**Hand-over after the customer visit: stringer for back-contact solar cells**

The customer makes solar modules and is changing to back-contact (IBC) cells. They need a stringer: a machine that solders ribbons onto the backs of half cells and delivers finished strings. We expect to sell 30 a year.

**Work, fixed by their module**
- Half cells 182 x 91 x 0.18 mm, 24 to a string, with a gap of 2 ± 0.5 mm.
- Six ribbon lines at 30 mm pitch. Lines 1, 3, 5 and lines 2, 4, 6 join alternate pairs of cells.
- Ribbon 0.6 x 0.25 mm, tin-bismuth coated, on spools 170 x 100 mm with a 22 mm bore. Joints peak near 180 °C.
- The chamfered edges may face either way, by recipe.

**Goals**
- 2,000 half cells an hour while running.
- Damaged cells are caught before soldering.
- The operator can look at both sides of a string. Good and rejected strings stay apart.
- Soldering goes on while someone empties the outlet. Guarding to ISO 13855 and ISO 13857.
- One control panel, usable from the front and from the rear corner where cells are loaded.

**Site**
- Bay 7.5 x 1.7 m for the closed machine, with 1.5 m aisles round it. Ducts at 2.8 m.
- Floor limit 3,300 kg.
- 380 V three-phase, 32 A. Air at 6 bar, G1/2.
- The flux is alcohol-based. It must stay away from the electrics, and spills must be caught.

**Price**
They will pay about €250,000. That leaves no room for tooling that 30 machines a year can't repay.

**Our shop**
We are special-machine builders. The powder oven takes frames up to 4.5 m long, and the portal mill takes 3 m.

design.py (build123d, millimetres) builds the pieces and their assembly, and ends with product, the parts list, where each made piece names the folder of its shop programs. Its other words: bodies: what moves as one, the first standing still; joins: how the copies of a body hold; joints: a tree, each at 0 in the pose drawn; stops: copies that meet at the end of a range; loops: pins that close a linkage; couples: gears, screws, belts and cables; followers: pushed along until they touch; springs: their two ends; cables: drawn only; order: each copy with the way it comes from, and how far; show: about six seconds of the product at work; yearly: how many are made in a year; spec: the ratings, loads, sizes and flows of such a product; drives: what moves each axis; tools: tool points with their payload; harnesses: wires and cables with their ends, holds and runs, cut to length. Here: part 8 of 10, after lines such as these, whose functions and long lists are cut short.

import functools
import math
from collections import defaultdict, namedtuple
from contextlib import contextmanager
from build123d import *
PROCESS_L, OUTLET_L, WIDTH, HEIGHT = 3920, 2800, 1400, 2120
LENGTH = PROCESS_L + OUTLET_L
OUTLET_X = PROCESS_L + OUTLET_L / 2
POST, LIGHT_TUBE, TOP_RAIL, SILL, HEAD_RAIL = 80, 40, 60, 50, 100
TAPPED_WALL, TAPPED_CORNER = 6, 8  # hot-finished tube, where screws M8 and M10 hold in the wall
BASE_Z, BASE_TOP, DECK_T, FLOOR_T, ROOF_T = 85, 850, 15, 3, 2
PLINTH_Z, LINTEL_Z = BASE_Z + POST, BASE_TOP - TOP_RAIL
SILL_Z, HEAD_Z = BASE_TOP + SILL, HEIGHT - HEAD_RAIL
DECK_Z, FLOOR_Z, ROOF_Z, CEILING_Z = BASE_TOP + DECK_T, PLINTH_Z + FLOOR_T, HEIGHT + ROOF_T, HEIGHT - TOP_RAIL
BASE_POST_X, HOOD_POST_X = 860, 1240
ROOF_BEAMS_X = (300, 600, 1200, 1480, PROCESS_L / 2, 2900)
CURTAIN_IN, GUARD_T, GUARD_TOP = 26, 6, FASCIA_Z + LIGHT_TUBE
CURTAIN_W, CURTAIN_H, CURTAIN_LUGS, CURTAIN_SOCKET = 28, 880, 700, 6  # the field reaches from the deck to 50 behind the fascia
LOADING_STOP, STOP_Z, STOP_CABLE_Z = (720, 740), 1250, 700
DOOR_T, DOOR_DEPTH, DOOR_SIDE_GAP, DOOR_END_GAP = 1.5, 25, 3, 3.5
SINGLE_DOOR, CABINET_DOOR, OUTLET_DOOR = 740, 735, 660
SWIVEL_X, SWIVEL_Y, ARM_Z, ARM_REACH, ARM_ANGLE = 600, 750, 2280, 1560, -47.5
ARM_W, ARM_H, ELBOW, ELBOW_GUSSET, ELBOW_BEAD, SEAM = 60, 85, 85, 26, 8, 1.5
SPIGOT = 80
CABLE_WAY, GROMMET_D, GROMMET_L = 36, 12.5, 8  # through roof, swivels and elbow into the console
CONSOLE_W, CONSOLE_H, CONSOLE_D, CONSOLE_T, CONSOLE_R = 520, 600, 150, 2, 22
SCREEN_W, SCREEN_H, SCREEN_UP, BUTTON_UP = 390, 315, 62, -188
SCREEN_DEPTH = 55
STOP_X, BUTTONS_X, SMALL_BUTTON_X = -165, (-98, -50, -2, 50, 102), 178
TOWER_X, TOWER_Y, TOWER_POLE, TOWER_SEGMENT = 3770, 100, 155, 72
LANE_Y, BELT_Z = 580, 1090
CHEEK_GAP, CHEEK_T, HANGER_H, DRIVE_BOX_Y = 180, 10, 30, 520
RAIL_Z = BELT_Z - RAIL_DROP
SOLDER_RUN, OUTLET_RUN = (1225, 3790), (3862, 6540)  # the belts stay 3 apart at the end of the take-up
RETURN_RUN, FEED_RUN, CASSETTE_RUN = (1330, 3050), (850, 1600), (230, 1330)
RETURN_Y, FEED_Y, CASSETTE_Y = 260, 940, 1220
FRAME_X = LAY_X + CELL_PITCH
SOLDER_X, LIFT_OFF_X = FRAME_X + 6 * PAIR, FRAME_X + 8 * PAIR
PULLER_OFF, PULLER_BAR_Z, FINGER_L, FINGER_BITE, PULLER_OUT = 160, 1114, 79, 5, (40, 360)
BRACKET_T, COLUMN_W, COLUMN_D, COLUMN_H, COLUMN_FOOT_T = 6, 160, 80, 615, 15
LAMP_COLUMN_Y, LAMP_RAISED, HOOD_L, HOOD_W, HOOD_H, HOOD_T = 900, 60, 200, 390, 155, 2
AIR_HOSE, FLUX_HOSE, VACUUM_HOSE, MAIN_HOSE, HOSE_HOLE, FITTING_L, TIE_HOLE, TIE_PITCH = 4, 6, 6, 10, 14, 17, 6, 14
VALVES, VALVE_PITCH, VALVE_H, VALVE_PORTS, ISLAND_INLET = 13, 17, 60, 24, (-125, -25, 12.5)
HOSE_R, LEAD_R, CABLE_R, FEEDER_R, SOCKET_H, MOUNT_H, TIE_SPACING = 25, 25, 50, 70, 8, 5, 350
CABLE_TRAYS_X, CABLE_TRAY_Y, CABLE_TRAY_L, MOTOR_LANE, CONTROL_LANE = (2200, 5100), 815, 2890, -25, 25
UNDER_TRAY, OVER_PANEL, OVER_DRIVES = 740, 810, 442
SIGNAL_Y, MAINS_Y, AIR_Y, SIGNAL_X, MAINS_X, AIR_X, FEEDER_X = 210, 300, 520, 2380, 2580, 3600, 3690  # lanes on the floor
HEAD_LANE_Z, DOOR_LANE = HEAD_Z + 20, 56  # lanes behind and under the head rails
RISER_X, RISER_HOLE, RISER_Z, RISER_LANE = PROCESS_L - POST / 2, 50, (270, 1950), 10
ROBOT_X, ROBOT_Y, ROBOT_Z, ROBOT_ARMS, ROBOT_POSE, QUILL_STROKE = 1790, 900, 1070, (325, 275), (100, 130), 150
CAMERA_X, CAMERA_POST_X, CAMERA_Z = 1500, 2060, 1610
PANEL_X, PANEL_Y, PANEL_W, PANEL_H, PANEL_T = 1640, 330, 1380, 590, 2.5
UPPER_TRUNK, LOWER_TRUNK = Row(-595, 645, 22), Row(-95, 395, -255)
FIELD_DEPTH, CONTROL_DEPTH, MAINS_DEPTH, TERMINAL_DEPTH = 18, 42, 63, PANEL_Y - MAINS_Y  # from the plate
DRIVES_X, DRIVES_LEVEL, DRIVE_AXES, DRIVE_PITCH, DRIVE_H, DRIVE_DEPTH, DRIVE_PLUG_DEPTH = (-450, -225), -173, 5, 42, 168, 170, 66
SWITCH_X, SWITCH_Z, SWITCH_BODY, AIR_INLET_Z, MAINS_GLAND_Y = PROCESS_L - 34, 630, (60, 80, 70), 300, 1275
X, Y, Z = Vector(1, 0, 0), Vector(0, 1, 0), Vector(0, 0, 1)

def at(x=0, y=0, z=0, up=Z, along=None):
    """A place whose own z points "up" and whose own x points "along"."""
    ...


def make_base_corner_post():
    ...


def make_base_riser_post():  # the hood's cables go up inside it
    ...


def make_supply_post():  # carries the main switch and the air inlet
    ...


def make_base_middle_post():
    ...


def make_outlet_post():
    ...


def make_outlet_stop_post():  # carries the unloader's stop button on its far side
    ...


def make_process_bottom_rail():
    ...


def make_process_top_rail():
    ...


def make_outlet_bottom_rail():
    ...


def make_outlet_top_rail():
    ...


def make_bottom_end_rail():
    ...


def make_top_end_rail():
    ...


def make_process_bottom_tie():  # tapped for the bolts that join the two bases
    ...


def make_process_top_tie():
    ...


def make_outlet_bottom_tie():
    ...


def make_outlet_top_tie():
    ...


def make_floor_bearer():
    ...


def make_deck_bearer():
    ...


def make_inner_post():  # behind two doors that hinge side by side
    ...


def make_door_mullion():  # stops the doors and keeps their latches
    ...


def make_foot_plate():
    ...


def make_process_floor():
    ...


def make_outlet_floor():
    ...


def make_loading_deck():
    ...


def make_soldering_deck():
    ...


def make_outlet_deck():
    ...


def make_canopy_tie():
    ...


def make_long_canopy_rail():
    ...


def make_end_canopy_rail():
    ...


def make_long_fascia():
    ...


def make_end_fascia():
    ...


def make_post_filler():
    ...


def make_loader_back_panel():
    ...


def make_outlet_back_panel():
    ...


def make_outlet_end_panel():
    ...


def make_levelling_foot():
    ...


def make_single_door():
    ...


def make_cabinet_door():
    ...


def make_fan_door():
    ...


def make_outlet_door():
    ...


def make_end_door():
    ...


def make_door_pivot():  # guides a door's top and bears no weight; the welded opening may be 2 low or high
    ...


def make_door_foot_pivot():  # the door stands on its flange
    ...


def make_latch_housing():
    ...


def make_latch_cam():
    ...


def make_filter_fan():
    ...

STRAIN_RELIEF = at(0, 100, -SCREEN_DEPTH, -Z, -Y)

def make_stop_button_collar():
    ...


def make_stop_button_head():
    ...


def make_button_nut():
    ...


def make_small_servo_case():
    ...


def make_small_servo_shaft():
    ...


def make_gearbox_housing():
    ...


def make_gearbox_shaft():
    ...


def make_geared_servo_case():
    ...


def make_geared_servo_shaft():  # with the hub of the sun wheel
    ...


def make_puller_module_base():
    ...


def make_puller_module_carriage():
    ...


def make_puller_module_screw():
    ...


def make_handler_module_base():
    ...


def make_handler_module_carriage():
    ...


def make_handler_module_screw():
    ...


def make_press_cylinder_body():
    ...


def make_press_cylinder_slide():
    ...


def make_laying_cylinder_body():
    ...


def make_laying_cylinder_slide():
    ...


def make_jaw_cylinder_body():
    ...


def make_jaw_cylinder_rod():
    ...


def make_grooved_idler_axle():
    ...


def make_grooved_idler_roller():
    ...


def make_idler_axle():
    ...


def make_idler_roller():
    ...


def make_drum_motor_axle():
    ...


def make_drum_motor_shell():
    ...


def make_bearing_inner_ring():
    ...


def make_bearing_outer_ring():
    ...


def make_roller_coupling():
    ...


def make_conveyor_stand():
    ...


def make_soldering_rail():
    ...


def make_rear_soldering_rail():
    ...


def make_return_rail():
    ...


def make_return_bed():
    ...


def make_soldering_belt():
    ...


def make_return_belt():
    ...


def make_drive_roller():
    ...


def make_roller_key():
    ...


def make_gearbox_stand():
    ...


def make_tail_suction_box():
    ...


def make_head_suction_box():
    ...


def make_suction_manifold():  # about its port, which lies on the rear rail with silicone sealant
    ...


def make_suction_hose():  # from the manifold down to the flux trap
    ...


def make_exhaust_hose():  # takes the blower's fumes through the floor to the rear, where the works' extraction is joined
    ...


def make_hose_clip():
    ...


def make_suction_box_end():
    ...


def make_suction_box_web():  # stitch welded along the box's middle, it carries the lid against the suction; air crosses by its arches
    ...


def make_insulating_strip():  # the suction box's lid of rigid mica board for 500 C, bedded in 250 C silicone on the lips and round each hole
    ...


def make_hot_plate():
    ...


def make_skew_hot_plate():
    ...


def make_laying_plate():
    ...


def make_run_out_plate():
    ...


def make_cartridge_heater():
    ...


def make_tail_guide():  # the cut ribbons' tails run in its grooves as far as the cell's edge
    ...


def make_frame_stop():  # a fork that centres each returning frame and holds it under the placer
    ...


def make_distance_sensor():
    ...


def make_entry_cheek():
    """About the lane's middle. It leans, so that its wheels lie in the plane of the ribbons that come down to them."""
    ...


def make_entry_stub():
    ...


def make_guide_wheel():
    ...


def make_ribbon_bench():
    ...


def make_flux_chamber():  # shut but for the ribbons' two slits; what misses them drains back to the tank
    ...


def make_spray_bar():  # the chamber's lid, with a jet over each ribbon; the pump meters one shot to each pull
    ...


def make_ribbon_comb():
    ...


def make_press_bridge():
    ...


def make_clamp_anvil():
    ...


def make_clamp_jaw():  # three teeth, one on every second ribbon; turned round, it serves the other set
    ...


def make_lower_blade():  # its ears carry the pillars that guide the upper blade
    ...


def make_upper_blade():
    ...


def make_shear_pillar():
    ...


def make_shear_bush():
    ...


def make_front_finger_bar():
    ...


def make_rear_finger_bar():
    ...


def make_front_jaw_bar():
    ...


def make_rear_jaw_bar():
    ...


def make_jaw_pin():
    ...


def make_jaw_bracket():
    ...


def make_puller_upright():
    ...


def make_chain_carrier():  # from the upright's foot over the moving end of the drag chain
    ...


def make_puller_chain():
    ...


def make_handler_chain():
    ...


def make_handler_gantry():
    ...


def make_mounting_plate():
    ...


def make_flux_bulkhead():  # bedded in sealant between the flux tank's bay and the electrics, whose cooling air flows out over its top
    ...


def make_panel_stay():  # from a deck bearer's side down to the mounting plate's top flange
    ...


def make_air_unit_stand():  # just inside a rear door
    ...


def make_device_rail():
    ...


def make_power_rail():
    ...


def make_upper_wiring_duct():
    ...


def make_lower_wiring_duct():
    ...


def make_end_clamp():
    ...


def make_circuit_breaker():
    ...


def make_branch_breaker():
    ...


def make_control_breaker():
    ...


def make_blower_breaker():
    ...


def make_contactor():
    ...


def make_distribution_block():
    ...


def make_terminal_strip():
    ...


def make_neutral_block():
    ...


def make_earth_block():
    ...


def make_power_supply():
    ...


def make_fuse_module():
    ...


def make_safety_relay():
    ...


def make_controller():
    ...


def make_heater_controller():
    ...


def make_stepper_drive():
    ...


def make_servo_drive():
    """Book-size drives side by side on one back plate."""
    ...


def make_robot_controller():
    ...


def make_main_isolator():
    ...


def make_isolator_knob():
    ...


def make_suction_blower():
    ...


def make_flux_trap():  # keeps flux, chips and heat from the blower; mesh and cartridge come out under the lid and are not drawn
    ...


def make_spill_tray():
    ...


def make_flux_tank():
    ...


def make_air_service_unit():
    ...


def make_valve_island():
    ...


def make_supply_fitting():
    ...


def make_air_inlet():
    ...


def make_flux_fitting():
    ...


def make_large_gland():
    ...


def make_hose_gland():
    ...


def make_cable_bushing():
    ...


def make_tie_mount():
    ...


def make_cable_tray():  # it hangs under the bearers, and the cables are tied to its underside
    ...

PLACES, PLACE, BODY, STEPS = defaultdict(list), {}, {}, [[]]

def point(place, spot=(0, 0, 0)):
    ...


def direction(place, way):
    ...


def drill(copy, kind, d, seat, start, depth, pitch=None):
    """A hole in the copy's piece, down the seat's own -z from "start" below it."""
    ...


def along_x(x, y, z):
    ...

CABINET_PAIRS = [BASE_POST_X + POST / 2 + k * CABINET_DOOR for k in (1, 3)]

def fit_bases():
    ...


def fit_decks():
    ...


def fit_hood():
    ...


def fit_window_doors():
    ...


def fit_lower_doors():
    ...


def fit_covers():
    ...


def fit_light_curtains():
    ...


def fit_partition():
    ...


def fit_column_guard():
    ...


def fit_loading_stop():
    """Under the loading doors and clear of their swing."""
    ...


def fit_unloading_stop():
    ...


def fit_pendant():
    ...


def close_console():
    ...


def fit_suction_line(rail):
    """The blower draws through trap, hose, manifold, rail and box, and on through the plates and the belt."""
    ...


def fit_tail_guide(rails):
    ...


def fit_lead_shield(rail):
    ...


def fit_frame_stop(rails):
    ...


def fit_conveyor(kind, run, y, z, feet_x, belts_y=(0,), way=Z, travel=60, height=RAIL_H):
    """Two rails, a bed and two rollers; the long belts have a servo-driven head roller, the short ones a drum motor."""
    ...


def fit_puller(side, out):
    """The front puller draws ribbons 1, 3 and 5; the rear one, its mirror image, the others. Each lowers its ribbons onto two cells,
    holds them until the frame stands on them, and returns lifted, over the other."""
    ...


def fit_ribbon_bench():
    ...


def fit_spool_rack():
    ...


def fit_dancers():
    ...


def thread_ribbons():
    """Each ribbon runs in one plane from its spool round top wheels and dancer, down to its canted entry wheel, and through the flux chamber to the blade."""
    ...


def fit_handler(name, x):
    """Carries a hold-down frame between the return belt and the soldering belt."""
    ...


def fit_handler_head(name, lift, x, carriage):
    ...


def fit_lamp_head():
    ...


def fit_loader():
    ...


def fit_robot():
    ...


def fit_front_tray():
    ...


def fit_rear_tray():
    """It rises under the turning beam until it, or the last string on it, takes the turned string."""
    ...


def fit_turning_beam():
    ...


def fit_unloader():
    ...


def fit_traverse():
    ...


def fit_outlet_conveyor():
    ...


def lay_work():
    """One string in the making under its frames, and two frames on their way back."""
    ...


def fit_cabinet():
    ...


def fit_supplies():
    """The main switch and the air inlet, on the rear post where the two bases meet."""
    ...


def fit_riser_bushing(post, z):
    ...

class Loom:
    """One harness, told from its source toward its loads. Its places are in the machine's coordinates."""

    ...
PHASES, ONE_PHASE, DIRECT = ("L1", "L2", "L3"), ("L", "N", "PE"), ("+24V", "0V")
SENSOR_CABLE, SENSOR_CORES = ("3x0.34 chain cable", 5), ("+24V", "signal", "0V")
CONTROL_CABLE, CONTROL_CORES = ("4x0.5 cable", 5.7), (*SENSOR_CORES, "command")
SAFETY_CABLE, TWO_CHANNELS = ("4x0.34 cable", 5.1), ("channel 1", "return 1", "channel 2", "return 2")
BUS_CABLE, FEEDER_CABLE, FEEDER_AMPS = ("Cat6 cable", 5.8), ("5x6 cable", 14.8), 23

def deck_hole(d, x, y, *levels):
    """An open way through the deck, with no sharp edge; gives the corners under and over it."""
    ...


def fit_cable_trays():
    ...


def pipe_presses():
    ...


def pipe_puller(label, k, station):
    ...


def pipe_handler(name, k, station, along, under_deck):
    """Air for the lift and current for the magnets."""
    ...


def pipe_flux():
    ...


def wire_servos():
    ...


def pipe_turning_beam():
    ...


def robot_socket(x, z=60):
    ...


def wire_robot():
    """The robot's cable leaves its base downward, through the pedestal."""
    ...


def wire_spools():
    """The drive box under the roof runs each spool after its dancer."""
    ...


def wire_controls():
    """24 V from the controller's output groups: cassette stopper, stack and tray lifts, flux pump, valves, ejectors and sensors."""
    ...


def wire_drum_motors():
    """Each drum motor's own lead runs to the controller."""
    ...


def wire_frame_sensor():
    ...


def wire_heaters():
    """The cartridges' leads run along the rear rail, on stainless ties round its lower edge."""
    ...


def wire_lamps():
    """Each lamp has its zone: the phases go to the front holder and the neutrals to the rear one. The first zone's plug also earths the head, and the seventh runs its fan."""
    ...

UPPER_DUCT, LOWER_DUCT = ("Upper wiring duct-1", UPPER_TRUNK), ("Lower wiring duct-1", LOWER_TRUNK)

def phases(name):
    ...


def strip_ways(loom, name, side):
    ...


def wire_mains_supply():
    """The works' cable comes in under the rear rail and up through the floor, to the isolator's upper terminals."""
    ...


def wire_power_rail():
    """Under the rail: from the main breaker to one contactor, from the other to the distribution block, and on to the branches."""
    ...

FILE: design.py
def wire_branches():
    """Over the rail: the feed to the main breaker, the link between the contactors, and each branch to its loads."""
    loom = Loom("Mains branches", LEAD_R)
    feed, neutral, earth = strip_ways(loom, "feed", 1), loom.terminals("neutral", "Neutral block-1", 1), loom.terminals("earth", "Earth block-1", 1)
    loom.wires("6 mm2", feed, loom.terminals("main breaker", "Circuit breaker-1", 1), PHASES, FEEDER_AMPS)
    loom.wires("6 mm2", feed, neutral, ["N"], 6)
    loom.wires("6 mm2", feed, earth, ["PE"])
    loom.wires("6 mm2", *(loom.terminals(f"contactor {k}", f"Contactor-{k}", 1) for k in (2, 1)), phases("switched"), FEEDER_AMPS)
    drives, lamps, plates = (loom.terminals(f"{name} breaker", f"Branch breaker-{k}", 1) for k, name in enumerate(("drive", "lamp", "plate"), 1))
    control = loom.terminals("control breaker", "Control breaker-1", 1)
    loads = [(drives, loom.plug(f"servo drive {k}", f"Servo drive-{k}", "pluggable 5.08 3", 3, DRIVE_PLUG_DEPTH, 1), [f"drive L{k}"], "2.5 mm2", amps) for k, amps in ((1, 4), (2, 7))]
    loads += [(breaker, loom.plug(f"heater controller {k}", f"Heater controller-{k}", "pluggable 5.08 5", 2, MAINS_DEPTH), phases(name), "2.5 mm2", amps)
              for k, (breaker, name, amps) in enumerate(((lamps, "lamp", 11), (plates, "plate", 5.5)), 1)]
    loads += [(drives, loom.plug("stepper drive", "Stepper drive-1", "pluggable 5.08 3", -1, MAINS_DEPTH), ["drive L3"], "2.5 mm2", 1),
              (control, loom.plug("power supply", "Power supply-1", "pluggable 5.08 3", -1, MAINS_DEPTH), ["control L"], "1.5 mm2", 2.7)]
    for breaker, load, nets, size, amps in loads:
        loom.wires(size, breaker, load, nets, amps)
        loom.wires(size, neutral, load, ["N"], round(amps / len(nets), 1))
        loom.wires(size, earth, load, ["PE"])
    loom.wires("1.5 mm2", loom.terminals("blower breaker", "Blower breaker-1", 1), strip_ways(loom, "blower", 1), phases("blower"), 1.2)
    loom.wires("2.5 mm2", drives, strip_ways(loom, "robot", 1), ["drive L3"], 8)  # bridged to the spool drives' way
    loom.wires("1.5 mm2", control, strip_ways(loom, "roof fan", 1), ["control L"], 0.3)  # bridged to the lamp fan's way
    loom.duct(*UPPER_DUCT, MAINS_DEPTH)
    loom.cut()


def wire_safe_stops(loom):
    """The 24 V drives get their current through both contactors, the tray lift from the safety controller, which also has two channels to each group of axes."""
    direct = functools.partial(loom.wires, "0.75 mm2", colour="blue")
    fuses, groups = loom.terminals("load fuses", "Fuse module-1", 0, 25, pitch=3.5), loom.plug("output groups", "Controller-1", "pluggable 3.81 8", 0, CONTROL_DEPTH)
    first, second = (loom.terminals(f"auxiliary {k}", f"Contactor-{k}", 1, depth=48, pitch=9) for k in (2, 1))
    direct(fuses, groups, [f"valves {net}" for net in DIRECT], 1.1)
    for group, amps in (("belts", 5.1), ("loader", 2.6)):
        for start, end, net in ((fuses, first, "fused"), (first, second, "switched"), (second, groups, "safe"), (fuses, groups, "0V")):
            direct(start, end, [f"{group} {net}"], amps)
    outputs = loom.plug("safe stops", "Safety relay-1", "pluggable 3.81 10", -1, CONTROL_DEPTH, 0)
    direct(outputs, groups, ["tray lift safe"], 1.7)
    for k, zones in ((1, ["line"]), (2, ["line", "outlet"])):
        nets = [f"drive {k} {zone} stop {channel}" for zone in zones for channel in "AB"]
        direct(outputs, loom.plug(f"drive {k} safe stop", f"Servo drive-{k}", f"pluggable 3.81 {len(nets)}", -2, DRIVE_PLUG_DEPTH, 1), nets)
    direct(outputs, loom.plug("stepper safe stop", "Stepper drive-1", "pluggable 3.81 3", -1, CONTROL_DEPTH, 0), [f"stepper stop {net}" for net in ("A", "B", "0V")])


def wire_low_voltage():
    """24 V through the fuse module to each device and the door fans; the field bus from device to device; the contactors' coils and mirror contacts."""
    loom = Loom("24 V and bus", LEAD_R)
    plug = functools.partial(loom.plug, depth=CONTROL_DEPTH)
    direct = functools.partial(loom.wires, colour="blue")
    direct("6 mm2", loom.terminals("supply", "Power supply-1", -1, -3, CONTROL_DEPTH, 7.5), loom.terminals("fuse feed", "Fuse module-1", 0, -25, pitch=7.5), DIRECT, 20)
    outputs = loom.terminals("fused", "Fuse module-1", -1, 25, CONTROL_DEPTH, 3.5)
    direct("1.5 mm2", outputs, plug("controller supply", "Controller-1", "pluggable 5.08 2", -4, side=0), [f"controller {net}" for net in DIRECT], 2)
    direct("0.75 mm2", outputs, plug("safety supply", "Safety relay-1", "pluggable 3.81 2", -2), [f"safety {net}" for net in DIRECT], 3.7)
    wire_safe_stops(loom)
    for k in (1, 2):
        direct("0.75 mm2", outputs, loom.plug(f"drive {k} supply", f"Servo drive-{k}", "pluggable 3.81 2", -3, DRIVE_PLUG_DEPTH, 1), [f"drive {k} {net}" for net in DIRECT], 0.8)
        direct("0.75 mm2", outputs, plug(f"heaters {k} supply", f"Heater controller-{k}", "pluggable 3.81 2", -2), [f"heaters {k} {net}" for net in DIRECT], 0.2)
        direct("0.75 mm2", plug(f"safe output {k}", "Safety relay-1", "pluggable 3.81 4", k - 1), loom.terminals(f"coil {k}", f"Contactor-{k}", 1, depth=12, pitch=9),
               [f"contactor {k} {net}" for net in ("A1", "mirror 21", "mirror 22", "A2")], 0.2)
    servo_ports = [loom.plug(f"drive bus {n}", f"Servo drive-{k}", "RJ45", slot, DRIVE_PLUG_DEPTH, 1) for n, (k, slot) in enumerate(((2, 1), (2, -1), (1, 1)), 1)]
    heater_ports = [plug(f"heater bus {k} {name}", f"Heater controller-{k}", "RJ45", slot) for k in (1, 2) for name, slot in (("in", -1), ("out", 1))]
    for line in ((plug("motion bus", "Controller-1", "RJ45", -1), *servo_ports), (plug("safety link", "Controller-1", "RJ45", -2), plug("safety port", "Safety relay-1", "RJ45", 2)),
                 (plug("device bus", "Controller-1", "RJ45", 3), *heater_ports, plug("stepper bus", "Stepper drive-1", "RJ45", 0, side=0))):
        for pair in zip(line[::2], line[1::2]):
            loom.cable(*BUS_CABLE, *pair)
    fans = [loom.end(f"door fan {k}", f"Filter fan-{k}", "pluggable 3.81 2", PLACE[f"Filter fan-{k}"] * at(side * 85, 60, 0, side * X, Y)) for k, side in ((1, -1), (2, 1))]
    for fan in fans:
        loom.cable("2x0.5 chain cable", 5, outputs, fan, DIRECT, 0.75)
    for k, fork in enumerate(loom.duct(*UPPER_DUCT, CONTROL_DEPTH, (0, -1))):
        door_loop(loom, fork, k, fans[k])
    loom.cut()

def door_loop(loom, fork, k, fan):
    """Out of the duct's end to the post, and in a hanging loop over to the door."""
    side, door, post = 2 * k - 1, f"Fan door-{k + 1}", ("Base middle post-1", "Inner post-1")[k]
    jamb, (_, y, z) = CABINET_PAIRS[0] + side * CABINET_DOOR, loom.stations[fork][0]
    out, x, low = PANEL_X + UPPER_TRUNK[k] + side * 35, jamb + side * 20, FLOOR_Z + 60
    fixed = loom.tie(f"post {k + 1}", post, at(x, POST, z - 70, Y, -Z), 4 - k)
    moving = loom.mount(f"door {k + 1}", door, at(jamb - side * 90, DOOR_T, z - 100, Y, Z), [Y * 120, Z * DECK_Z])
    loom.lead(fork, (out, y, z), (x, POST + 4, z), fixed)
    loom.lead(fixed, (jamb - side * 10, POST + 40, low), (jamb - side * 90, POST - 10, low), moving, radius=45)
    loom.lead(moving, (loom.behind(moving).X, 12, loom.behind(fan).Z), fan)


def up_riser(side, y):
    """From a lane on the floor into the post, up inside it and out under the head tie."""
    x, (low, high) = RISER_X + side * RISER_LANE, RISER_Z
    return (x, y, low), (x, POST / 2 + 6, low), (x, POST / 2 + 6, high)


def behind_head_rail(loom, name, k, first, last):
    y, out = ((POST, Y), (WIDTH - POST, -Y))[k - 1]
    return loom.ties(name, f"Long head rail-{k}", out, 3, (first, y, HEAD_LANE_Z), (last, y, HEAD_LANE_Z))


def under_roof_beam(loom, k, first, last):
    return loom.ties(f"roof beam {k} tie", f"Roof beam-{k}", -Z, TAPPED_WALL, *[(ROOF_BEAMS_X[k - 1], y, CEILING_Z) for y in (first, last)])


def drive_box_socket(side):
    return at(ROOF_BEAMS_X[3], DRIVE_BOX_Y + side * 80, CEILING_Z - 45, side * Y)


def wire_mains_cables():
    """From the terminal strip along the floor: feeder, blower, robot, spool drives and fume fans, and the frames' earth wires."""
    loom, lane = Loom("Mains cables", CABLE_R), FLOOR_Z + 8
    isolator = loom.end("isolator", "Main isolator-1", "ferrule", PLACE["Main isolator-1"] * at(0, -SWITCH_BODY[1] / 2, 35, -Y), pitch=11)
    blower = loom.end("blower", "Suction blower-1", "M17 4", PLACE["Suction blower-1"] * along_x(35, 165, 214))
    robot, spools = loom.end("robot", "Robot controller-1", "pluggable 5.08 3", robot_socket(110)), loom.end("spool drives", "Stepper drive box-1", "pluggable 5.08 3", drive_box_socket(-1))
    fans = loom.end("lamp fan", "Fume fan-1", "pluggable 5.08 3", PLACE["Fume fan-1"] * Pos(0, 0, 45)), loom.end("roof fan", "Fume fan-2", "pluggable 5.08 3", at(SOLDER_X, LAMP_COLUMN_Y, ROOF_Z, -Z))
    loom.entry["after"] = "Fume fan-2"
    loom.cable(*FEEDER_CABLE, isolator, strip_ways(loom, "feed", -1), (*PHASES, "N", "PE"), FEEDER_AMPS)
    loom.cable("4x1.5 cable", 8, strip_ways(loom, blower, -1), blower, (*PHASES, "PE"), 1.2)
    for load, amps in ((robot, 5), (spools, 3)):
        loom.cable("3x2.5 cable", 8.7, strip_ways(loom, load, -1), load, ONE_PHASE, amps)
    for fan in fans:
        loom.cable("3x0.75 cable", 5.7, strip_ways(loom, fan, -1), fan, ONE_PHASE, 0.15)
    earth = loom.terminals("earth", "Earth block-1", -1)
    studs = {"base": ("Process floor-1", at(MAINS_X + 110, MAINS_Y + 90, FLOOR_Z, Z, -Y), FLOOR_T),
             "hood": ("Head tie-1", at(PROCESS_L - POST, 190, HEAD_LANE_Z + 10, -X, -Z), 3, [-Z * 450, -Y * 600]),
             "outlet": ("Outlet floor-1", at(PROCESS_L + 130, MAINS_Y + 60, FLOOR_Z, Z, -X), FLOOR_T)}
    for name, spot in studs.items():
        loom.wires("6 mm2", earth, loom.earth(f"{name} stud", *spot), ["PE"])
    strip = PLACE["Terminal strip-1"].position.X
    under, front = loom.floor("strip floor", (strip + 55, MAINS_Y), (strip + 215, MAINS_Y)), loom.floor("floor", (MAINS_X - 130, MAINS_Y), (FEEDER_X - 100, MAINS_Y))
    for end in loom.drops:
        x = loom.behind(end).X
        loom.lead(end, (x, MAINS_Y, lane + 5), under[x > strip], radius=FEEDER_R)
    loom.lead(*under, *front)
    rear = loom.floor("rear floor", (MAINS_X, MAINS_Y + 120), (MAINS_X, 860))
    loom.lead(front[0], (MAINS_X, MAINS_Y, lane), *rear, (MAINS_X, 930, lane), *loom.floor("robot floor", (MAINS_X - 130, 930), (2120, 930)), (loom.behind(robot).X, 930, lane), robot)
    loom.lead(front[0], (loom.behind("base stud").X, MAINS_Y + 20, lane), "base stud")
    x, y = SOLDER_X - 55, LAMP_COLUMN_Y + COLUMN_D / 2
    loom.lead(rear[-1], *loom.deck("deck", "Lead gland", x, y + 55, lane, [Y * 250, Z * 300, Y * 600]), *loom.ties("column", "Lift column-1", Y, 5, (x, y, RAIL_Z), (x, y, 1300)), loom.behind(fans[0]) + Vector(40, 0, -60), fans[0])
    loom.lead(front[2], (loom.behind(blower).X, MAINS_Y, lane), (loom.behind(blower).X, 560, loom.behind(blower).Z), blower)
    loom.lead(front[-1], (FEEDER_X, MAINS_Y, lane), *loom.floor("feeder", (FEEDER_X, MAINS_Y + 130), (FEEDER_X, 1030)), (SWITCH_X, loom.behind(isolator).Y, 440), isolator, radius=FEEDER_R)
    loom.lead(front[-1], (FEEDER_X, MAINS_Y - 25, lane + 5), loom.tie("floor edge", "Process floor-1", at(PROCESS_L - 190, MAINS_Y, FLOOR_Z), FLOOR_T), (PROCESS_L - 60, MAINS_Y + 30, lane + 10), "outlet stud")
    rail = behind_head_rail(loom, "head rail", 1, PROCESS_L - 320, ROOF_BEAMS_X[3] + 120)
    top = loom.hold("riser top", at(RISER_X - RISER_LANE, POST + 20, RISER_Z[1], Z, Y))
    turn = loom.behind(top)
    loom.lead(front[-1], (PROCESS_L - 160, MAINS_Y, RISER_Z[0]), *up_riser(-1, MAINS_Y), top, turn, turn - X * 150, *rail, (ROOF_BEAMS_X[3], POST + 6, HEAD_LANE_Z), *under_roof_beam(loom, 4, 210, 300), spools)
    loom.lead(top, (*tuple(loom.behind("hood stud"))[:2], RISER_Z[1]), "hood stud")
    x, y, z = loom.behind(fans[1])
    loom.lead(rail[1], (ROOF_BEAMS_X[5], POST + 15, HEAD_LANE_Z), *under_roof_beam(loom, 6, 210, 810), (ROOF_BEAMS_X[5], y, z - 12), (x, y, z - 12), fans[1])
    loom.cut()


def pipe_air_supply():
    """From the inlet to the service unit, and along the floor to the valve island."""
    inlet, supply, lane = Loom("Air inlet", FEEDER_R), Loom("Air supply", FEEDER_R), FLOOR_Z + 6
    ends = inlet.fitting("inlet", "Air inlet-1", at(z=-POST, up=-Z)), inlet.fitting("filter", "Supply fitting-2")
    _, y, z = inlet.behind(ends[1])
    inlet.lead(ends[0], (SWITCH_X, 980, AIR_INLET_Z), (AIR_X, 980, AIR_INLET_Z + 40), (AIR_X, y, z), ends[1])
    line = supply.fitting("regulator", "Supply fitting-1"), supply.fitting("island", "Valve island-1", at(*ISLAND_INLET, -X))
    x, level = supply.behind(line[0]).X, supply.behind(line[1]).Z
    behind_panel = supply.tie("panel", "Mounting plate-1", at(PANEL_X + 420, PANEL_Y + PANEL_T, level + 45, Y, -X), PANEL_T)
    supply.lead(line[0], (x, y, z), (x, 1000, lane + 120), (x + 60, 930, lane), supply.tie("stand", "Process floor-1", at(AIR_X - 160, 930, FLOOR_Z), FLOOR_T), (AIR_X, 930, lane),
                *supply.floor("end floor", (AIR_X, 800), (AIR_X, AIR_Y + 90)), (AIR_X, AIR_Y, lane), *supply.floor("floor", (AIR_X - 100, AIR_Y), (2800, AIR_Y)),
                (PANEL_X + PANEL_W / 2, AIR_Y - 60, level), behind_panel, line[1])
    for loom, pair in ((inlet, ends), (supply, line)):
        loom.cable("PU hose 10x6.5", MAIN_HOSE, *pair)
        loom.cut()


def wire_console():
    """The buttons go to the panel's inputs."""
    for k, button in enumerate([*(f"Push button-{n + 1}" for n in range(len(BUTTONS_X))), "Power button-1"], 1):
        loom, x = Loom(f"Console button {k}", 15), (*BUTTONS_X, SMALL_BUTTON_X - 8)[k - 1]
        nets, tail = (("+24V", "pressed", "lamp", "0V"), 30) if k <= len(BUTTONS_X) else (("pressed", "0V"), 28)
        ends = (loom.end("panel", "Touch panel-1", f"pluggable 3.81 {len(nets)}", PLACE["Touch panel-1"] * at(x, 10.1 - SCREEN_H / 2, -45, -Y)),
                loom.end("button", button, f"pluggable 3.81 {len(nets)}", PLACE[button] * at(z=-tail, up=-Z)))
        loom.lead(ends[0], point(PLACE[button], (0, 30, -65)), point(PLACE[button], (0, 0, -65)), ends[1])
        loom.wires("0.75 mm2", *ends, nets, colour="blue")
        loom.cut()


def wire_pendant(loom, rail, stop):
    """Supply, network and stop circuit pass both swivels along their axes."""
    power, network = (loom.end(f"panel {name}", "Touch panel-1", by, PLACE["Touch panel-1"] * at(x, -70, -SCREEN_DEPTH, -Z)) for name, by, x in (("supply", "pluggable 5.08 2", 0), ("network", "RJ45", 40)))
    button = loom.end("stop button", "Stop button collar-2", "ferrule", PLACE["Stop button collar-2"] * at(z=-47, up=-Z), pitch=5)
    loom.cable("2x0.75 robot cable", 5.5, loom.plug("panel fuse", "Fuse module-1", "pluggable 3.81 2", 1, FIELD_DEPTH), power, DIRECT, 1.9)
    loom.cable("Cat6 robot cable", 5.8, loom.plug("panel port", "Controller-1", "RJ45", -4, FIELD_DEPTH), network)
    loom.cable("4x0.34 robot cable", 5.1, stop, button, TWO_CHANNELS)
    shell = PLACE["Console shell-1"]
    tie = loom.tie("strain relief", "Touch panel-1", PLACE["Touch panel-1"] * STRAIN_RELIEF * Pos(0, 0, MOUNT_H))
    grommets = [loom.hold(name, PLACE[copy] * at(ELBOW + SPIGOT - GROMMET_L / 2, along=way), by=copy) for name, copy, way in (("swivel", "Swivel head-1", X), ("elbow", "Arm elbow-1", -X))]
    loom.lead(rail, (SWIVEL_X, WIDTH - POST - 8, HEAD_LANE_Z), *under_roof_beam(loom, 2, 1190, 900), (SWIVEL_X, SWIVEL_Y + 70, CEILING_Z - 45), (SWIVEL_X, SWIVEL_Y, CEILING_Z - 45),
              (SWIVEL_X, SWIVEL_Y, ARM_Z), *grommets, (*point(shell)[:2], ARM_Z), point(shell, (0, 0, CONSOLE_H / 2)), tie)
    for end in (power, network):
        loom.lead(tie, loom.behind(end) + Z * 80, loom.behind(end), end, radius=40)
    loom.lead(tie, point(shell, (STOP_X, 32, -50)), button)


def wire_door_switches(loom, plug, way, rail, switches):
    """The switches of one side in series, the last with its bridging plug; the rear row goes on round the corner to the end doors."""
    side, y = ((1, DOOR_LANE), (-1, WIDTH - DOOR_LANE))[rail - 1]
    first = PROCESS_L - 300
    for k in switches:
        switch = f"Door switch-{k}"
        inlet = loom.end(f"door switch {k}", switch, "M8 4", PLACE[switch] * at(side * 55, 0, 12.5, side * X))
        x, across, _ = loom.behind(inlet)
        ties = loom.ties(f"door {k} tie", f"Long head rail-{rail}", -Z, 3, (first, y, HEAD_Z), (max(x + 80, 200), y, HEAD_Z))
        if x < POST:
            ties += loom.ties("end rail", "End head rail-1", -Z, 3, (DOOR_LANE, WIDTH - 200, HEAD_Z), (DOOR_LANE, across + 80, HEAD_Z))
        loom.lead(*way, *ties, inlet, radius=LEAD_R)
        loom.cable(*SAFETY_CABLE, plug, inlet, TWO_CHANNELS)
        if k != switches[-1]:
            plug = loom.end(f"door switch {k} onward", switch, "M8 4", PLACE[switch] * at(-side * 55, 0, 12.5, -side * X))
            way, first = [plug], loom.behind(plug).X - 80


def wire_light_curtains(loom, start):
    """Each sender and its receiver share a plug of the safety controller."""
    x = RISER_X
    across = loom.ties("top tie", "Process top tie-1", -Z, TAPPED_WALL, (x, 400, LINTEL_Z), (x, 640, LINTEL_Z))
    loom.lead(start, (x - 90, SIGNAL_Y - 40, FLOOR_Z + 10), (x - 90, SIGNAL_Y - 40, 600), (x, SIGNAL_Y + 40, LINTEL_Z - 10), *across, (x, 690, LINTEL_Z - 9),
              (4150, 690, LINTEL_Z - 20), (4200, 760, UNDER_TRAY), (4260, CABLE_TRAY_Y, UNDER_TRAY), *loom.tray(0, 4500, 4800, 5100, 5500, 5800, 6000))
    front, rear = [loom.bearer(8, y, -Y) for y in (660, 350)], [loom.bearer(8, 980, Y)]
    for ties in (front, rear):
        loom.lead(*loom.off_tray(6000), (loom.behind(ties[0]).X, CABLE_TRAY_Y, UNDER_TRAY), *ties, radius=40)
    for pair, bars in enumerate(((1, 3), (2, 4), (5, 6))):
        plug = loom.plug(f"curtain {pair + 1}", "Safety relay-1", "pluggable 3.81 6", pair, FIELD_DEPTH)
        for k, nets in zip(bars, (("+24V", "channel 1", "0V", "channel 2"), DIRECT)):
            bar = f"Light curtain-{k}"
            end = loom.end(f"curtain bar {k}", bar, "M12 4", at(*point(PLACE[bar], (CURTAIN_SOCKET, 0, 31))[:2], DECK_Z + 55, direction(PLACE[bar], Z)))
            bend = loom.stations[end][0] + direction(PLACE[bar], Z) * (130 if k > 4 else LEAD_R)
            hole = bend + direction(PLACE[bar], X) * (120 - CURTAIN_IN - CURTAIN_SOCKET)
            way = (rear if hole.Y > CABLE_TRAY_Y else front)[-1:] if hole.X > OUTLET_X else (across[0], (x, 470, UNDER_TRAY), (hole.X, 470, UNDER_TRAY - 40))
            loom.lead(*way, *deck_hole(20, hole.X, hole.Y, UNDER_TRAY - 30, hole.Z), bend, end, radius=LEAD_R)
            loom.cable(*SAFETY_CABLE, plug, end, nets, 0.15)
    return front[-1]


def wire_stop_buttons(loom, floor, bearer):
    """Along the floor and over the bulkhead to the loader's, and up inside its post to the unloader's."""
    plug, x = loom.plug("more stops", "Safety relay-1", "pluggable 3.81 8", 2, FIELD_DEPTH, 0), LENGTH - POST / 2
    loading = loom.end("loading stop", "Stop button collar-1", "pluggable 3.81 4", PLACE["Stop button collar-1"] * at(z=-47, up=-Z))
    wall, y, lane, bend = BASE_POST_X + POST / 2, WIDTH - POST + 20, FLOOR_Z + 4, loom.behind(loading)
    loom.lead(floor, *loom.floor("stop floor", (1800, 800), (wall + 100, 800)), (wall + 30, 800, lane), *loom.floor("bulkhead floor", (wall + 30, 900), (wall + 30, 1240)), (wall + 10, y, lane),
              *loom.ties("stop post", "Base middle post-2", X, 4, (wall, y, 300), (wall, y, 640)), (wall + 4, y, bend.Z), (wall + 4, bend.Y - 20, bend.Z), bend, loading, radius=LEAD_R)
    unloading = loom.end("unloading stop", "Stop button collar-3", "lead", at(x, POST / 2, STOP_Z - 11, -Z))
    drill("Outlet stop post-1", "clear", 20, at(x, POST, STOP_CABLE_Z, Y), 0, 4)
    tie = loom.tie("far rail", "Top end rail-2", at(x - 15, 260, LINTEL_Z, -Z, -Y), TAPPED_WALL)
    loom.lead(bearer, loom.behind(bearer) - Z * 20, (x - 150, 340, UNDER_TRAY), (x - 15, 340, LINTEL_Z - 10), tie, (x, 150, STOP_CABLE_Z), (x, POST / 2, STOP_CABLE_Z), unloading, radius=35)
    for button in (loading, unloading):
        loom.cable(*SAFETY_CABLE, plug, button, TWO_CHANNELS)


def wire_camera(loom, start):
    """Up inside the camera's post and along its bar."""
    top = CAMERA_Z + COLUMN_FOOT_T
    drill("Camera bar-1", "clear", 25, at(CAMERA_POST_X, FEED_Y, top), 0, COLUMN_FOOT_T)
    bar = loom.ties("camera bar", "Camera bar-1", Z, COLUMN_FOOT_T, (CAMERA_POST_X - 220, FEED_Y, top), (CAMERA_X + 160, FEED_Y, top))
    loom.lead(start, (CAMERA_POST_X, loom.behind(start).Y, FLOOR_Z + 8), *deck_hole(30, CAMERA_POST_X, FEED_Y, 500, top + 70), (CAMERA_POST_X - 100, FEED_Y, top + 70), *bar)
    network, trigger = (loom.end(f"camera {name}", "Camera-1", by, PLACE["Camera-1"] * along_x(18, 0, z)) for name, by, z in (("network", "RJ45", 20), ("trigger", "M8 4", 40)))
    light = loom.end("ring light", "Ring light-1", "M8 4", PLACE["Ring light-1"] * along_x(45, 0, -6))
    loom.cable(*BUS_CABLE, loom.plug("camera port", "Controller-1", "RJ45", -2, FIELD_DEPTH), network)
    outputs = loom.plug("camera outputs", "Controller-1", "pluggable 3.81 6", 2, FIELD_DEPTH)
    for end in (trigger, light):
        loom.cable(*SENSOR_CABLE, outputs, end, SENSOR_CORES, 0.25)
    for end in (network, trigger):
        loom.lead(bar[-1], end, radius=LEAD_R)
    loom.lead(bar[-1], loom.behind(light) + Vector(70, -15, 25), light, radius=35)


def wire_signals():
    """The safety circuits, console, tower light, camera and robot, from the upper duct's far end."""
    loom, lane = Loom("Safety and signals", CABLE_R), FLOOR_Z + 8
    plug = functools.partial(loom.plug, depth=FIELD_DEPTH)
    stop, doors = plug("stop circuits", "Safety relay-1", "pluggable 3.81 10", -2), loom.plug("door circuits", "Safety relay-1", "pluggable 3.81 8", -1, FIELD_DEPTH + 14)
    out = loom.hold("duct end", PLACE[UPPER_DUCT[0]] * Pos(UPPER_TRUNK.right + 15, 0, FIELD_DEPTH))
    _, y, z = loom.behind(out)
    front = loom.floor("floor", (MAINS_X + 60, SIGNAL_Y), (FEEDER_X, SIGNAL_Y))
    loom.lead(out, (MAINS_X - 90, y, z), (MAINS_X - 50, SIGNAL_Y, lane + 5), *front, radius=FEEDER_R)
    rear = loom.floor("robot floor", (SIGNAL_X - 80, 860), (CAMERA_POST_X + 90, 860))
    loom.lead(out, (SIGNAL_X, y, z), (SIGNAL_X, y + 90, lane), *loom.floor("rear floor", (SIGNAL_X, 520), (SIGNAL_X, 780)), (SIGNAL_X, 860, lane), *rear)
    network, halt = loom.end("robot network", "Robot controller-1", "RJ45", robot_socket(50)), loom.end("robot stop", "Robot controller-1", "pluggable 3.81 4", robot_socket(0))
    for end in (network, halt):
        loom.lead(rear[-1], (loom.behind(end).X, 860, lane), end)
    loom.cable(*BUS_CABLE, plug("robot port", "Controller-1", "RJ45", -3, side=0), network)
    loom.cable(*SAFETY_CABLE, stop, halt, TWO_CHANNELS)
    valve = loom.end("dump valve", "Air service unit-1", "M12 4", PLACE["Air service unit-1"] * Pos(42, 0, 85))
    bend = loom.behind(valve)
    loom.lead("rear floor 2", (SIGNAL_X, 930, lane + 25), (SIGNAL_X, bend.Y - 60, lane), *loom.floor("valve floor", (SIGNAL_X + 240, bend.Y - 60), (bend.X - 150, bend.Y - 60)),
              (bend.X, bend.Y - 20, lane), bend, valve)
    loom.cable("2x0.5 cable", 5, stop, valve, DIRECT, 0.15)
    wire_camera(loom, rear[-1])
    far_bearer = wire_light_curtains(loom, front[-1])
    x = RISER_X + RISER_LANE
    head = loom.ties("head tie", "Head tie-1", -Z, 3, (x, 260, HEAD_Z), (x, WIDTH - 220, HEAD_Z))
    rail = [*behind_head_rail(loom, "head rail", 2, PROCESS_L - 260, ROOF_BEAMS_X[3] + 120), *behind_head_rail(loom, "loading rail", 2, ROOF_BEAMS_X[2] + 100, SWIVEL_X + 120)]
    loom.lead(front[-1], (x, SIGNAL_Y, lane + 15), *up_riser(1, 140), (x, 150, RISER_Z[1]), *head, (x, WIDTH - 130, HEAD_Z - 10), (x - 110, WIDTH - 110, HEAD_Z - 10), *rail)
    tower = loom.end("tower light", "Tower pole-1", "M12 4", PLACE["Tower pole-1"] * at(up=-Z))
    drill("Soldering roof-1", "clear", 20, PLACE["Tower pole-1"], 0, ROOF_T)
    back = [head[0], (x, 330, HEAD_Z - 12), (TOWER_X, 330, HEAD_Z - 12)]
    loom.lead(*back, (TOWER_X, TOWER_Y, HEAD_Z), tower)
    loom.cable(*CONTROL_CABLE, plug("tower outputs", "Controller-1", "pluggable 3.81 4", 4), tower, ("red", "yellow", "0V", "green"))
    spools = loom.end("spool bus", "Stepper drive box-1", "RJ45", drive_box_socket(1))
    loom.lead(rail[-4], (ROOF_BEAMS_X[3], WIDTH - POST - 8, HEAD_LANE_Z), *under_roof_beam(loom, 4, 1190, 810), spools)
    loom.cable(*BUS_CABLE, plug("spool port", "Controller-1", "RJ45", 1, side=0), spools)
    wire_door_switches(loom, doors, [*back, (TOWER_X - 60, DOOR_LANE, HEAD_Z - 8)], 1, (3, 2, 1))
    wire_door_switches(loom, doors, [head[-1], (x - 40, WIDTH - 110, HEAD_Z - 25)], 2, (6, 5, 4, 7))
    wire_pendant(loom, rail[-1], stop)
    wire_stop_buttons(loom, rear[-1], far_bearer)
    loom.lead(*loom.duct(*UPPER_DUCT, FIELD_DEPTH, [-1]), out)
    loom.cut()


fit_bases()
fit_loading_stop()
fit_cabinet()
fit_supplies()
wire_mains_supply()
wire_power_rail()
wire_branches()
pipe_air_supply()
fit_cable_trays()
fit_lower_doors()
wire_low_voltage()
fit_decks()
fit_ribbon_bench()
pipe_presses()
pipe_flux()
fit_puller(1, PULLER_OUT[0])
pipe_puller("Front", 1, 5)
fit_puller(-1, PULLER_OUT[1])
pipe_puller("Rear", 2, 7)
handlers = [fit_handler("frame placer", FRAME_X), fit_handler("frame remover", LIFT_OFF_X)]
soldering_rails, _ = fit_conveyor("Soldering", SOLDER_RUN, LANE_Y, RAIL_Z, (1795, 2650, 3580), way=X, travel=3000)
fit_suction_line(soldering_rails[1])
fit_tail_guide(soldering_rails)
return_rails, _ = fit_conveyor("Return", RETURN_RUN, RETURN_Y, RAIL_Z, (1780, 2850), way=X, travel=1800)
fit_frame_stop(return_rails)
lay_work()
for handler in handlers:
    fit_handler_head(*handler)
pipe_handler("Frame placer lines", 1, 4, -X, (1150, 540, OVER_PANEL))
pipe_handler("Frame remover lines", 2, 9, X, (2500, 500, OVER_PANEL))
wire_frame_sensor()
wire_heaters()
fit_loader()
wire_drum_motors()
fit_robot()
wire_robot()
fit_lamp_head()
fit_lead_shield(soldering_rails[1])
wire_lamps()
fit_hood()
fit_riser_bushing("Hood riser post-1", RISER_Z[1])
fit_spool_rack()
fit_dancers()
wire_spools()
thread_ribbons()
fit_traverse()
fit_partition()
fit_outlet_conveyor()
fit_rear_tray()
fit_turning_beam()
fit_unloader()
pipe_turning_beam()
wire_servos()
wire_controls()
fit_light_curtains()
fit_front_tray()
wire_mains_cables()
fit_window_doors()
fit_covers()
fit_pendant()
fit_unloading_stop()
fit_column_guard()
wire_console()
wire_signals()
close_console()


def copies(piece, shape):
    return [place * shape for place in PLACES[piece]]


def robot_at(x, y, turn=0):
    """The robot's joints with its hand over a place, the cell lying across the lane; a turn of 180 lays its chamfers backward."""
    (a, b), dx, dy = ROBOT_ARMS, x - ROBOT_X, y - ROBOT_Y
    elbow = math.acos((dx * dx + dy * dy - a * a - b * b) / (2 * a * b))
    shoulder = math.atan2(dy, dx) % math.tau - math.atan2(b * math.sin(elbow), a + b * math.cos(elbow))
    turns = [round(math.degrees(angle) - drawn, 1) for angle, drawn in zip((shoulder, elbow), ROBOT_POSE)]
    return {"robot shoulder": turns[0], "robot elbow": turns[1], "robot wrist": round(math.remainder(turn - sum(turns), 360), 1)}


if __name__ == "__main__":
    assembly = Compound(children=[
        *copies("Base corner post", make_base_corner_post()),  # Base corner post
        *copies("Base riser post", make_base_riser_post()),  # Base riser post
        *copies("Supply post", make_supply_post()),  # Supply post
        *copies("Process bottom rail", make_process_bottom_rail()),  # Process bottom rail
        *copies("Bottom end rail", make_bottom_end_rail()),  # Bottom end rail
        *copies("Process bottom tie", make_process_bottom_tie()),  # Process bottom tie
        *copies("Floor bearer", make_floor_bearer()),  # Floor bearer
        *copies("Process floor", make_process_floor()),  # Process floor
        *copies("Door mullion", make_door_mullion()),  # Door mullion
        *copies("Inner post", make_inner_post()),  # Inner post
        *copies("Base middle post", make_base_middle_post()),  # Base middle post
        *copies("Process top rail", make_process_top_rail()),  # Process top rail
        *copies("Top end rail", make_top_end_rail()),  # Top end rail
        *copies("Process top tie", make_process_top_tie()),  # Process top tie
        *copies("Deck bearer", make_deck_bearer()),  # Deck bearer
        *copies("Loader back panel", make_loader_back_panel()),  # Loader back panel
        *copies("Air unit stand", make_air_unit_stand()),  # Air unit stand
        *copies("Panel stay", make_panel_stay()),  # Panel stay
        *copies("Foot plate", make_foot_plate()),  # Foot plate
        *copies("Levelling foot", make_levelling_foot()),  # Levelling foot
        *copies("Outlet post", make_outlet_post()),  # Outlet post
        *copies("Outlet stop post", make_outlet_stop_post()),  # Outlet stop post
        *copies("Outlet bottom rail", make_outlet_bottom_rail()),  # Outlet bottom rail
        *copies("Outlet bottom tie", make_outlet_bottom_tie()),  # Outlet bottom tie
        *copies("Outlet floor", make_outlet_floor()),  # Outlet floor
        *copies("Outlet top rail", make_outlet_top_rail()),  # Outlet top rail
        *copies("Outlet top tie", make_outlet_top_tie()),  # Outlet top tie
        *copies("Outlet back panel", make_outlet_back_panel()),  # Outlet back panel
        *copies("Outlet end panel", make_outlet_end_panel()),  # Outlet end panel
        *copies("Long canopy rail", make_long_canopy_rail()),  # Long canopy rail
        *copies("End canopy rail", make_end_canopy_rail()),  # End canopy rail
        *copies("Canopy tie", make_canopy_tie()),  # Canopy tie
        *copies("Long fascia", make_long_fascia()),  # Long fascia
        *copies("End fascia", make_end_fascia()),  # End fascia
        *copies("Post filler", make_post_filler()),  # Post filler
        *copies("Stop button collar", make_stop_button_collar()),  # Stop button collar
        *copies("Stop button head", make_stop_button_head()),  # Stop button head
        *copies("Button nut", make_button_nut()),  # Button nut
        *copies("Mounting plate", make_mounting_plate()),  # Mounting plate
        *copies("Device rail", make_device_rail()),  # Device rail
        *copies("End clamp", make_end_clamp()),  # End clamp
        *copies("Power supply", make_power_supply()),  # Power supply
        *copies("Fuse module", make_fuse_module()),  # Fuse module
        *copies("Safety relay", make_safety_relay()),  # Safety relay
        *copies("Controller", make_controller()),  # Controller
        *copies("Heater controller", make_heater_controller()),  # Heater controller
        *copies("Stepper drive", make_stepper_drive()),  # Stepper drive
        *copies("Power rail", make_power_rail()),  # Power rail
        *copies("Branch breaker", make_branch_breaker()),  # Branch breaker
        *copies("Blower breaker", make_blower_breaker()),  # Blower breaker
        *copies("Distribution block", make_distribution_block()),  # Distribution block
        *copies("Contactor", make_contactor()),  # Contactor
        *copies("Control breaker", make_control_breaker()),  # Control breaker
        *copies("Circuit breaker", make_circuit_breaker()),  # Circuit breaker
        *copies("Terminal strip", make_terminal_strip()),  # Terminal strip
        *copies("Neutral block", make_neutral_block()),  # Neutral block
        *copies("Earth block", make_earth_block()),  # Earth block
        *copies("Servo drive", make_servo_drive()),  # Servo drive
        *copies("Upper wiring duct", make_upper_wiring_duct()),  # Upper wiring duct
        *copies("Lower wiring duct", make_lower_wiring_duct()),  # Lower wiring duct
        *copies("Valve island", make_valve_island()),  # Valve island
        *copies("Suction blower", make_suction_blower()),  # Suction blower
        *copies("Exhaust hose", make_exhaust_hose()),  # Exhaust hose
        *copies("Hose clip", make_hose_clip()),  # Hose clip
        *copies("Flux trap", make_flux_trap()),  # Flux trap
        *copies("Air service unit", make_air_service_unit()),  # Air service unit
        *copies("Supply fitting", make_supply_fitting()),  # Supply fitting
        *copies("Flux bulkhead", make_flux_bulkhead()),  # Flux bulkhead
        *copies("Spill tray", make_spill_tray()),  # Spill tray
        *copies("Flux tank", make_flux_tank()),  # Flux tank
        *copies("Robot controller", make_robot_controller()),  # Robot controller
        *copies("Main isolator", make_main_isolator()),  # Main isolator
        *copies("Isolator knob", make_isolator_knob()),  # Isolator knob
        *copies("Air inlet", make_air_inlet()),  # Air inlet
        *copies("Cable bushing", make_cable_bushing()),  # Cable bushing
        *copies("Large gland", make_large_gland()),  # Large gland
        *copies("Cable tray", make_cable_tray()),  # Cable tray
        *copies("Latch housing", make_latch_housing()),  # Latch housing
        *copies("Door foot pivot", make_door_foot_pivot()),  # Door foot pivot
        *copies("Single door", make_single_door()),  # Single door
        *copies("Door pivot", make_door_pivot()),  # Door pivot
        *copies("Latch cam", make_latch_cam()),  # Latch cam
        *copies("Fan door", make_fan_door()),  # Fan door
        *copies("Filter fan", make_filter_fan()),  # Filter fan
        *copies("Cabinet door", make_cabinet_door()),  # Cabinet door
        *copies("Outlet door", make_outlet_door()),  # Outlet door
        *copies("End door", make_end_door()),  # End door
        *copies("Tie mount", make_tie_mount()),  # Tie mount
        *copies("Loading deck", make_loading_deck()),  # Loading deck
        *copies("Soldering deck", make_soldering_deck()),  # Soldering deck
        *copies("Outlet deck", make_outlet_deck()),  # Outlet deck
        *copies("Conveyor stand", make_conveyor_stand()),  # Conveyor stand
        *copies("Ribbon bench", make_ribbon_bench()),  # Ribbon bench
        *copies("Entry cheek", make_entry_cheek()),  # Entry cheek
        *copies("Entry stub", make_entry_stub()),  # Entry stub
        *copies("Guide wheel", make_guide_wheel()),  # Guide wheel
        *copies("Flux chamber", make_flux_chamber()),  # Flux chamber
        *copies("Spray bar", make_spray_bar()),  # Spray bar
        *copies("Flux fitting", make_flux_fitting()),  # Flux fitting
        *copies("Clamp anvil", make_clamp_anvil()),  # Clamp anvil
        *copies("Ribbon comb", make_ribbon_comb()),  # Ribbon comb
        *copies("Lower blade", make_lower_blade()),  # Lower blade
        *copies("Press bridge", make_press_bridge()),  # Press bridge
        *copies("Press cylinder body", make_press_cylinder_body()),  # Press cylinder body
        *copies("Press cylinder slide", make_press_cylinder_slide()),  # Press cylinder slide
        *copies("Clamp jaw", make_clamp_jaw()),  # Clamp jaw
        *copies("Shear pillar", make_shear_pillar()),  # Shear pillar
        *copies("Shear bush", make_shear_bush()),  # Shear bush
        *copies("Upper blade", make_upper_blade()),  # Upper blade
        *copies("Hose gland", make_hose_gland()),  # Hose gland

        *copies("Puller module base", make_puller_module_base()),  # Puller module base
        *copies("Puller module carriage", make_puller_module_carriage()),  # Puller module carriage
        *copies("Puller module screw", make_puller_module_screw()),  # Puller module screw
        *copies("Small servo case", make_small_servo_case()),  # Small servo case
        *copies("Small servo shaft", make_small_servo_shaft()),  # Small servo shaft
        *copies("Puller upright", make_puller_upright()),  # Puller upright
        *copies("Laying cylinder body", make_laying_cylinder_body()),  # Laying cylinder body
        *copies("Laying cylinder slide", make_laying_cylinder_slide()),  # Laying cylinder slide
        *copies("Front finger bar", make_front_finger_bar()),  # Front finger bar
        *copies("Front jaw bar", make_front_jaw_bar()),  # Front jaw bar
        *copies("Jaw pin", make_jaw_pin()),  # Jaw pin
        *copies("Jaw bracket", make_jaw_bracket()),  # Jaw bracket
        *copies("Jaw cylinder body", make_jaw_cylinder_body()),  # Jaw cylinder body
        *copies("Jaw cylinder rod", make_jaw_cylinder_rod()),  # Jaw cylinder rod
        *copies("Puller chain", make_puller_chain()),  # Puller chain
        *copies("Chain carrier", make_chain_carrier()),  # Chain carrier
        *copies("Rear finger bar", make_rear_finger_bar()),  # Rear finger bar
        *copies("Rear jaw bar", make_rear_jaw_bar()),  # Rear jaw bar
        *copies("Handler gantry", make_handler_gantry()),  # Handler gantry
        *copies("Handler module base", make_handler_module_base()),  # Handler module base
        *copies("Handler module carriage", make_handler_module_carriage()),  # Handler module carriage
        *copies("Handler module screw", make_handler_module_screw()),  # Handler module screw
        *copies("Handler chain", make_handler_chain()),  # Handler chain
        *copies("Tail suction box", make_tail_suction_box()),  # Tail suction box
        *copies("Head suction box", make_head_suction_box()),  # Head suction box
        *copies("Suction box end", make_suction_box_end()),  # Suction box end
        *copies("Suction box web", make_suction_box_web()),  # Suction box web
        *copies("Insulating strip", make_insulating_strip()),  # Insulating strip
        *copies("Laying plate", make_laying_plate()),  # Laying plate
        *copies("Run out plate", make_run_out_plate()),  # Run out plate
        *copies("Skew hot plate", make_skew_hot_plate()),  # Skew hot plate
        *copies("Cartridge heater", make_cartridge_heater()),  # Cartridge heater
        *copies("Hot plate", make_hot_plate()),  # Hot plate
        *copies("Soldering rail", make_soldering_rail()),  # Soldering rail
        *copies("Grooved idler axle", make_grooved_idler_axle()),  # Grooved idler axle
        *copies("Grooved idler roller", make_grooved_idler_roller()),  # Grooved idler roller
        *copies("Drive roller", make_drive_roller()),  # Drive roller
        *copies("Bearing outer ring", make_bearing_outer_ring()),  # Bearing outer ring
        *copies("Bearing inner ring", make_bearing_inner_ring()),  # Bearing inner ring
        *copies("Rear soldering rail", make_rear_soldering_rail()),  # Rear soldering rail
        *copies("Soldering belt", make_soldering_belt()),  # Soldering belt
        *copies("Roller key", make_roller_key()),  # Roller key
        *copies("Roller coupling", make_roller_coupling()),  # Roller coupling
        *copies("Gearbox stand", make_gearbox_stand()),  # Gearbox stand
        *copies("Gearbox housing", make_gearbox_housing()),  # Gearbox housing
        *copies("Gearbox shaft", make_gearbox_shaft()),  # Gearbox shaft
        *copies("Geared servo case", make_geared_servo_case()),  # Geared servo case
        *copies("Geared servo shaft", make_geared_servo_shaft()),  # Geared servo shaft
        *copies("Suction manifold", make_suction_manifold()),  # Suction manifold
        *copies("Suction hose", make_suction_hose()),  # Suction hose
        *copies("Tail guide", make_tail_guide()),  # Tail guide
        *copies("Return bed", make_return_bed()),  # Return bed
        *copies("Return rail", make_return_rail()),  # Return rail
        *copies("Idler axle", make_idler_axle()),  # Idler axle
        *copies("Idler roller", make_idler_roller()),  # Idler roller
        *copies("Drum motor axle", make_drum_motor_axle()),  # Drum motor axle
        *copies("Drum motor shell", make_drum_motor_shell()),  # Drum motor shell
        *copies("Return belt", make_return_belt()),  # Return belt
        *copies("Frame stop", make_frame_stop()),  # Frame stop
        *copies("Distance sensor", make_distance_sensor()),  # Distance sensor
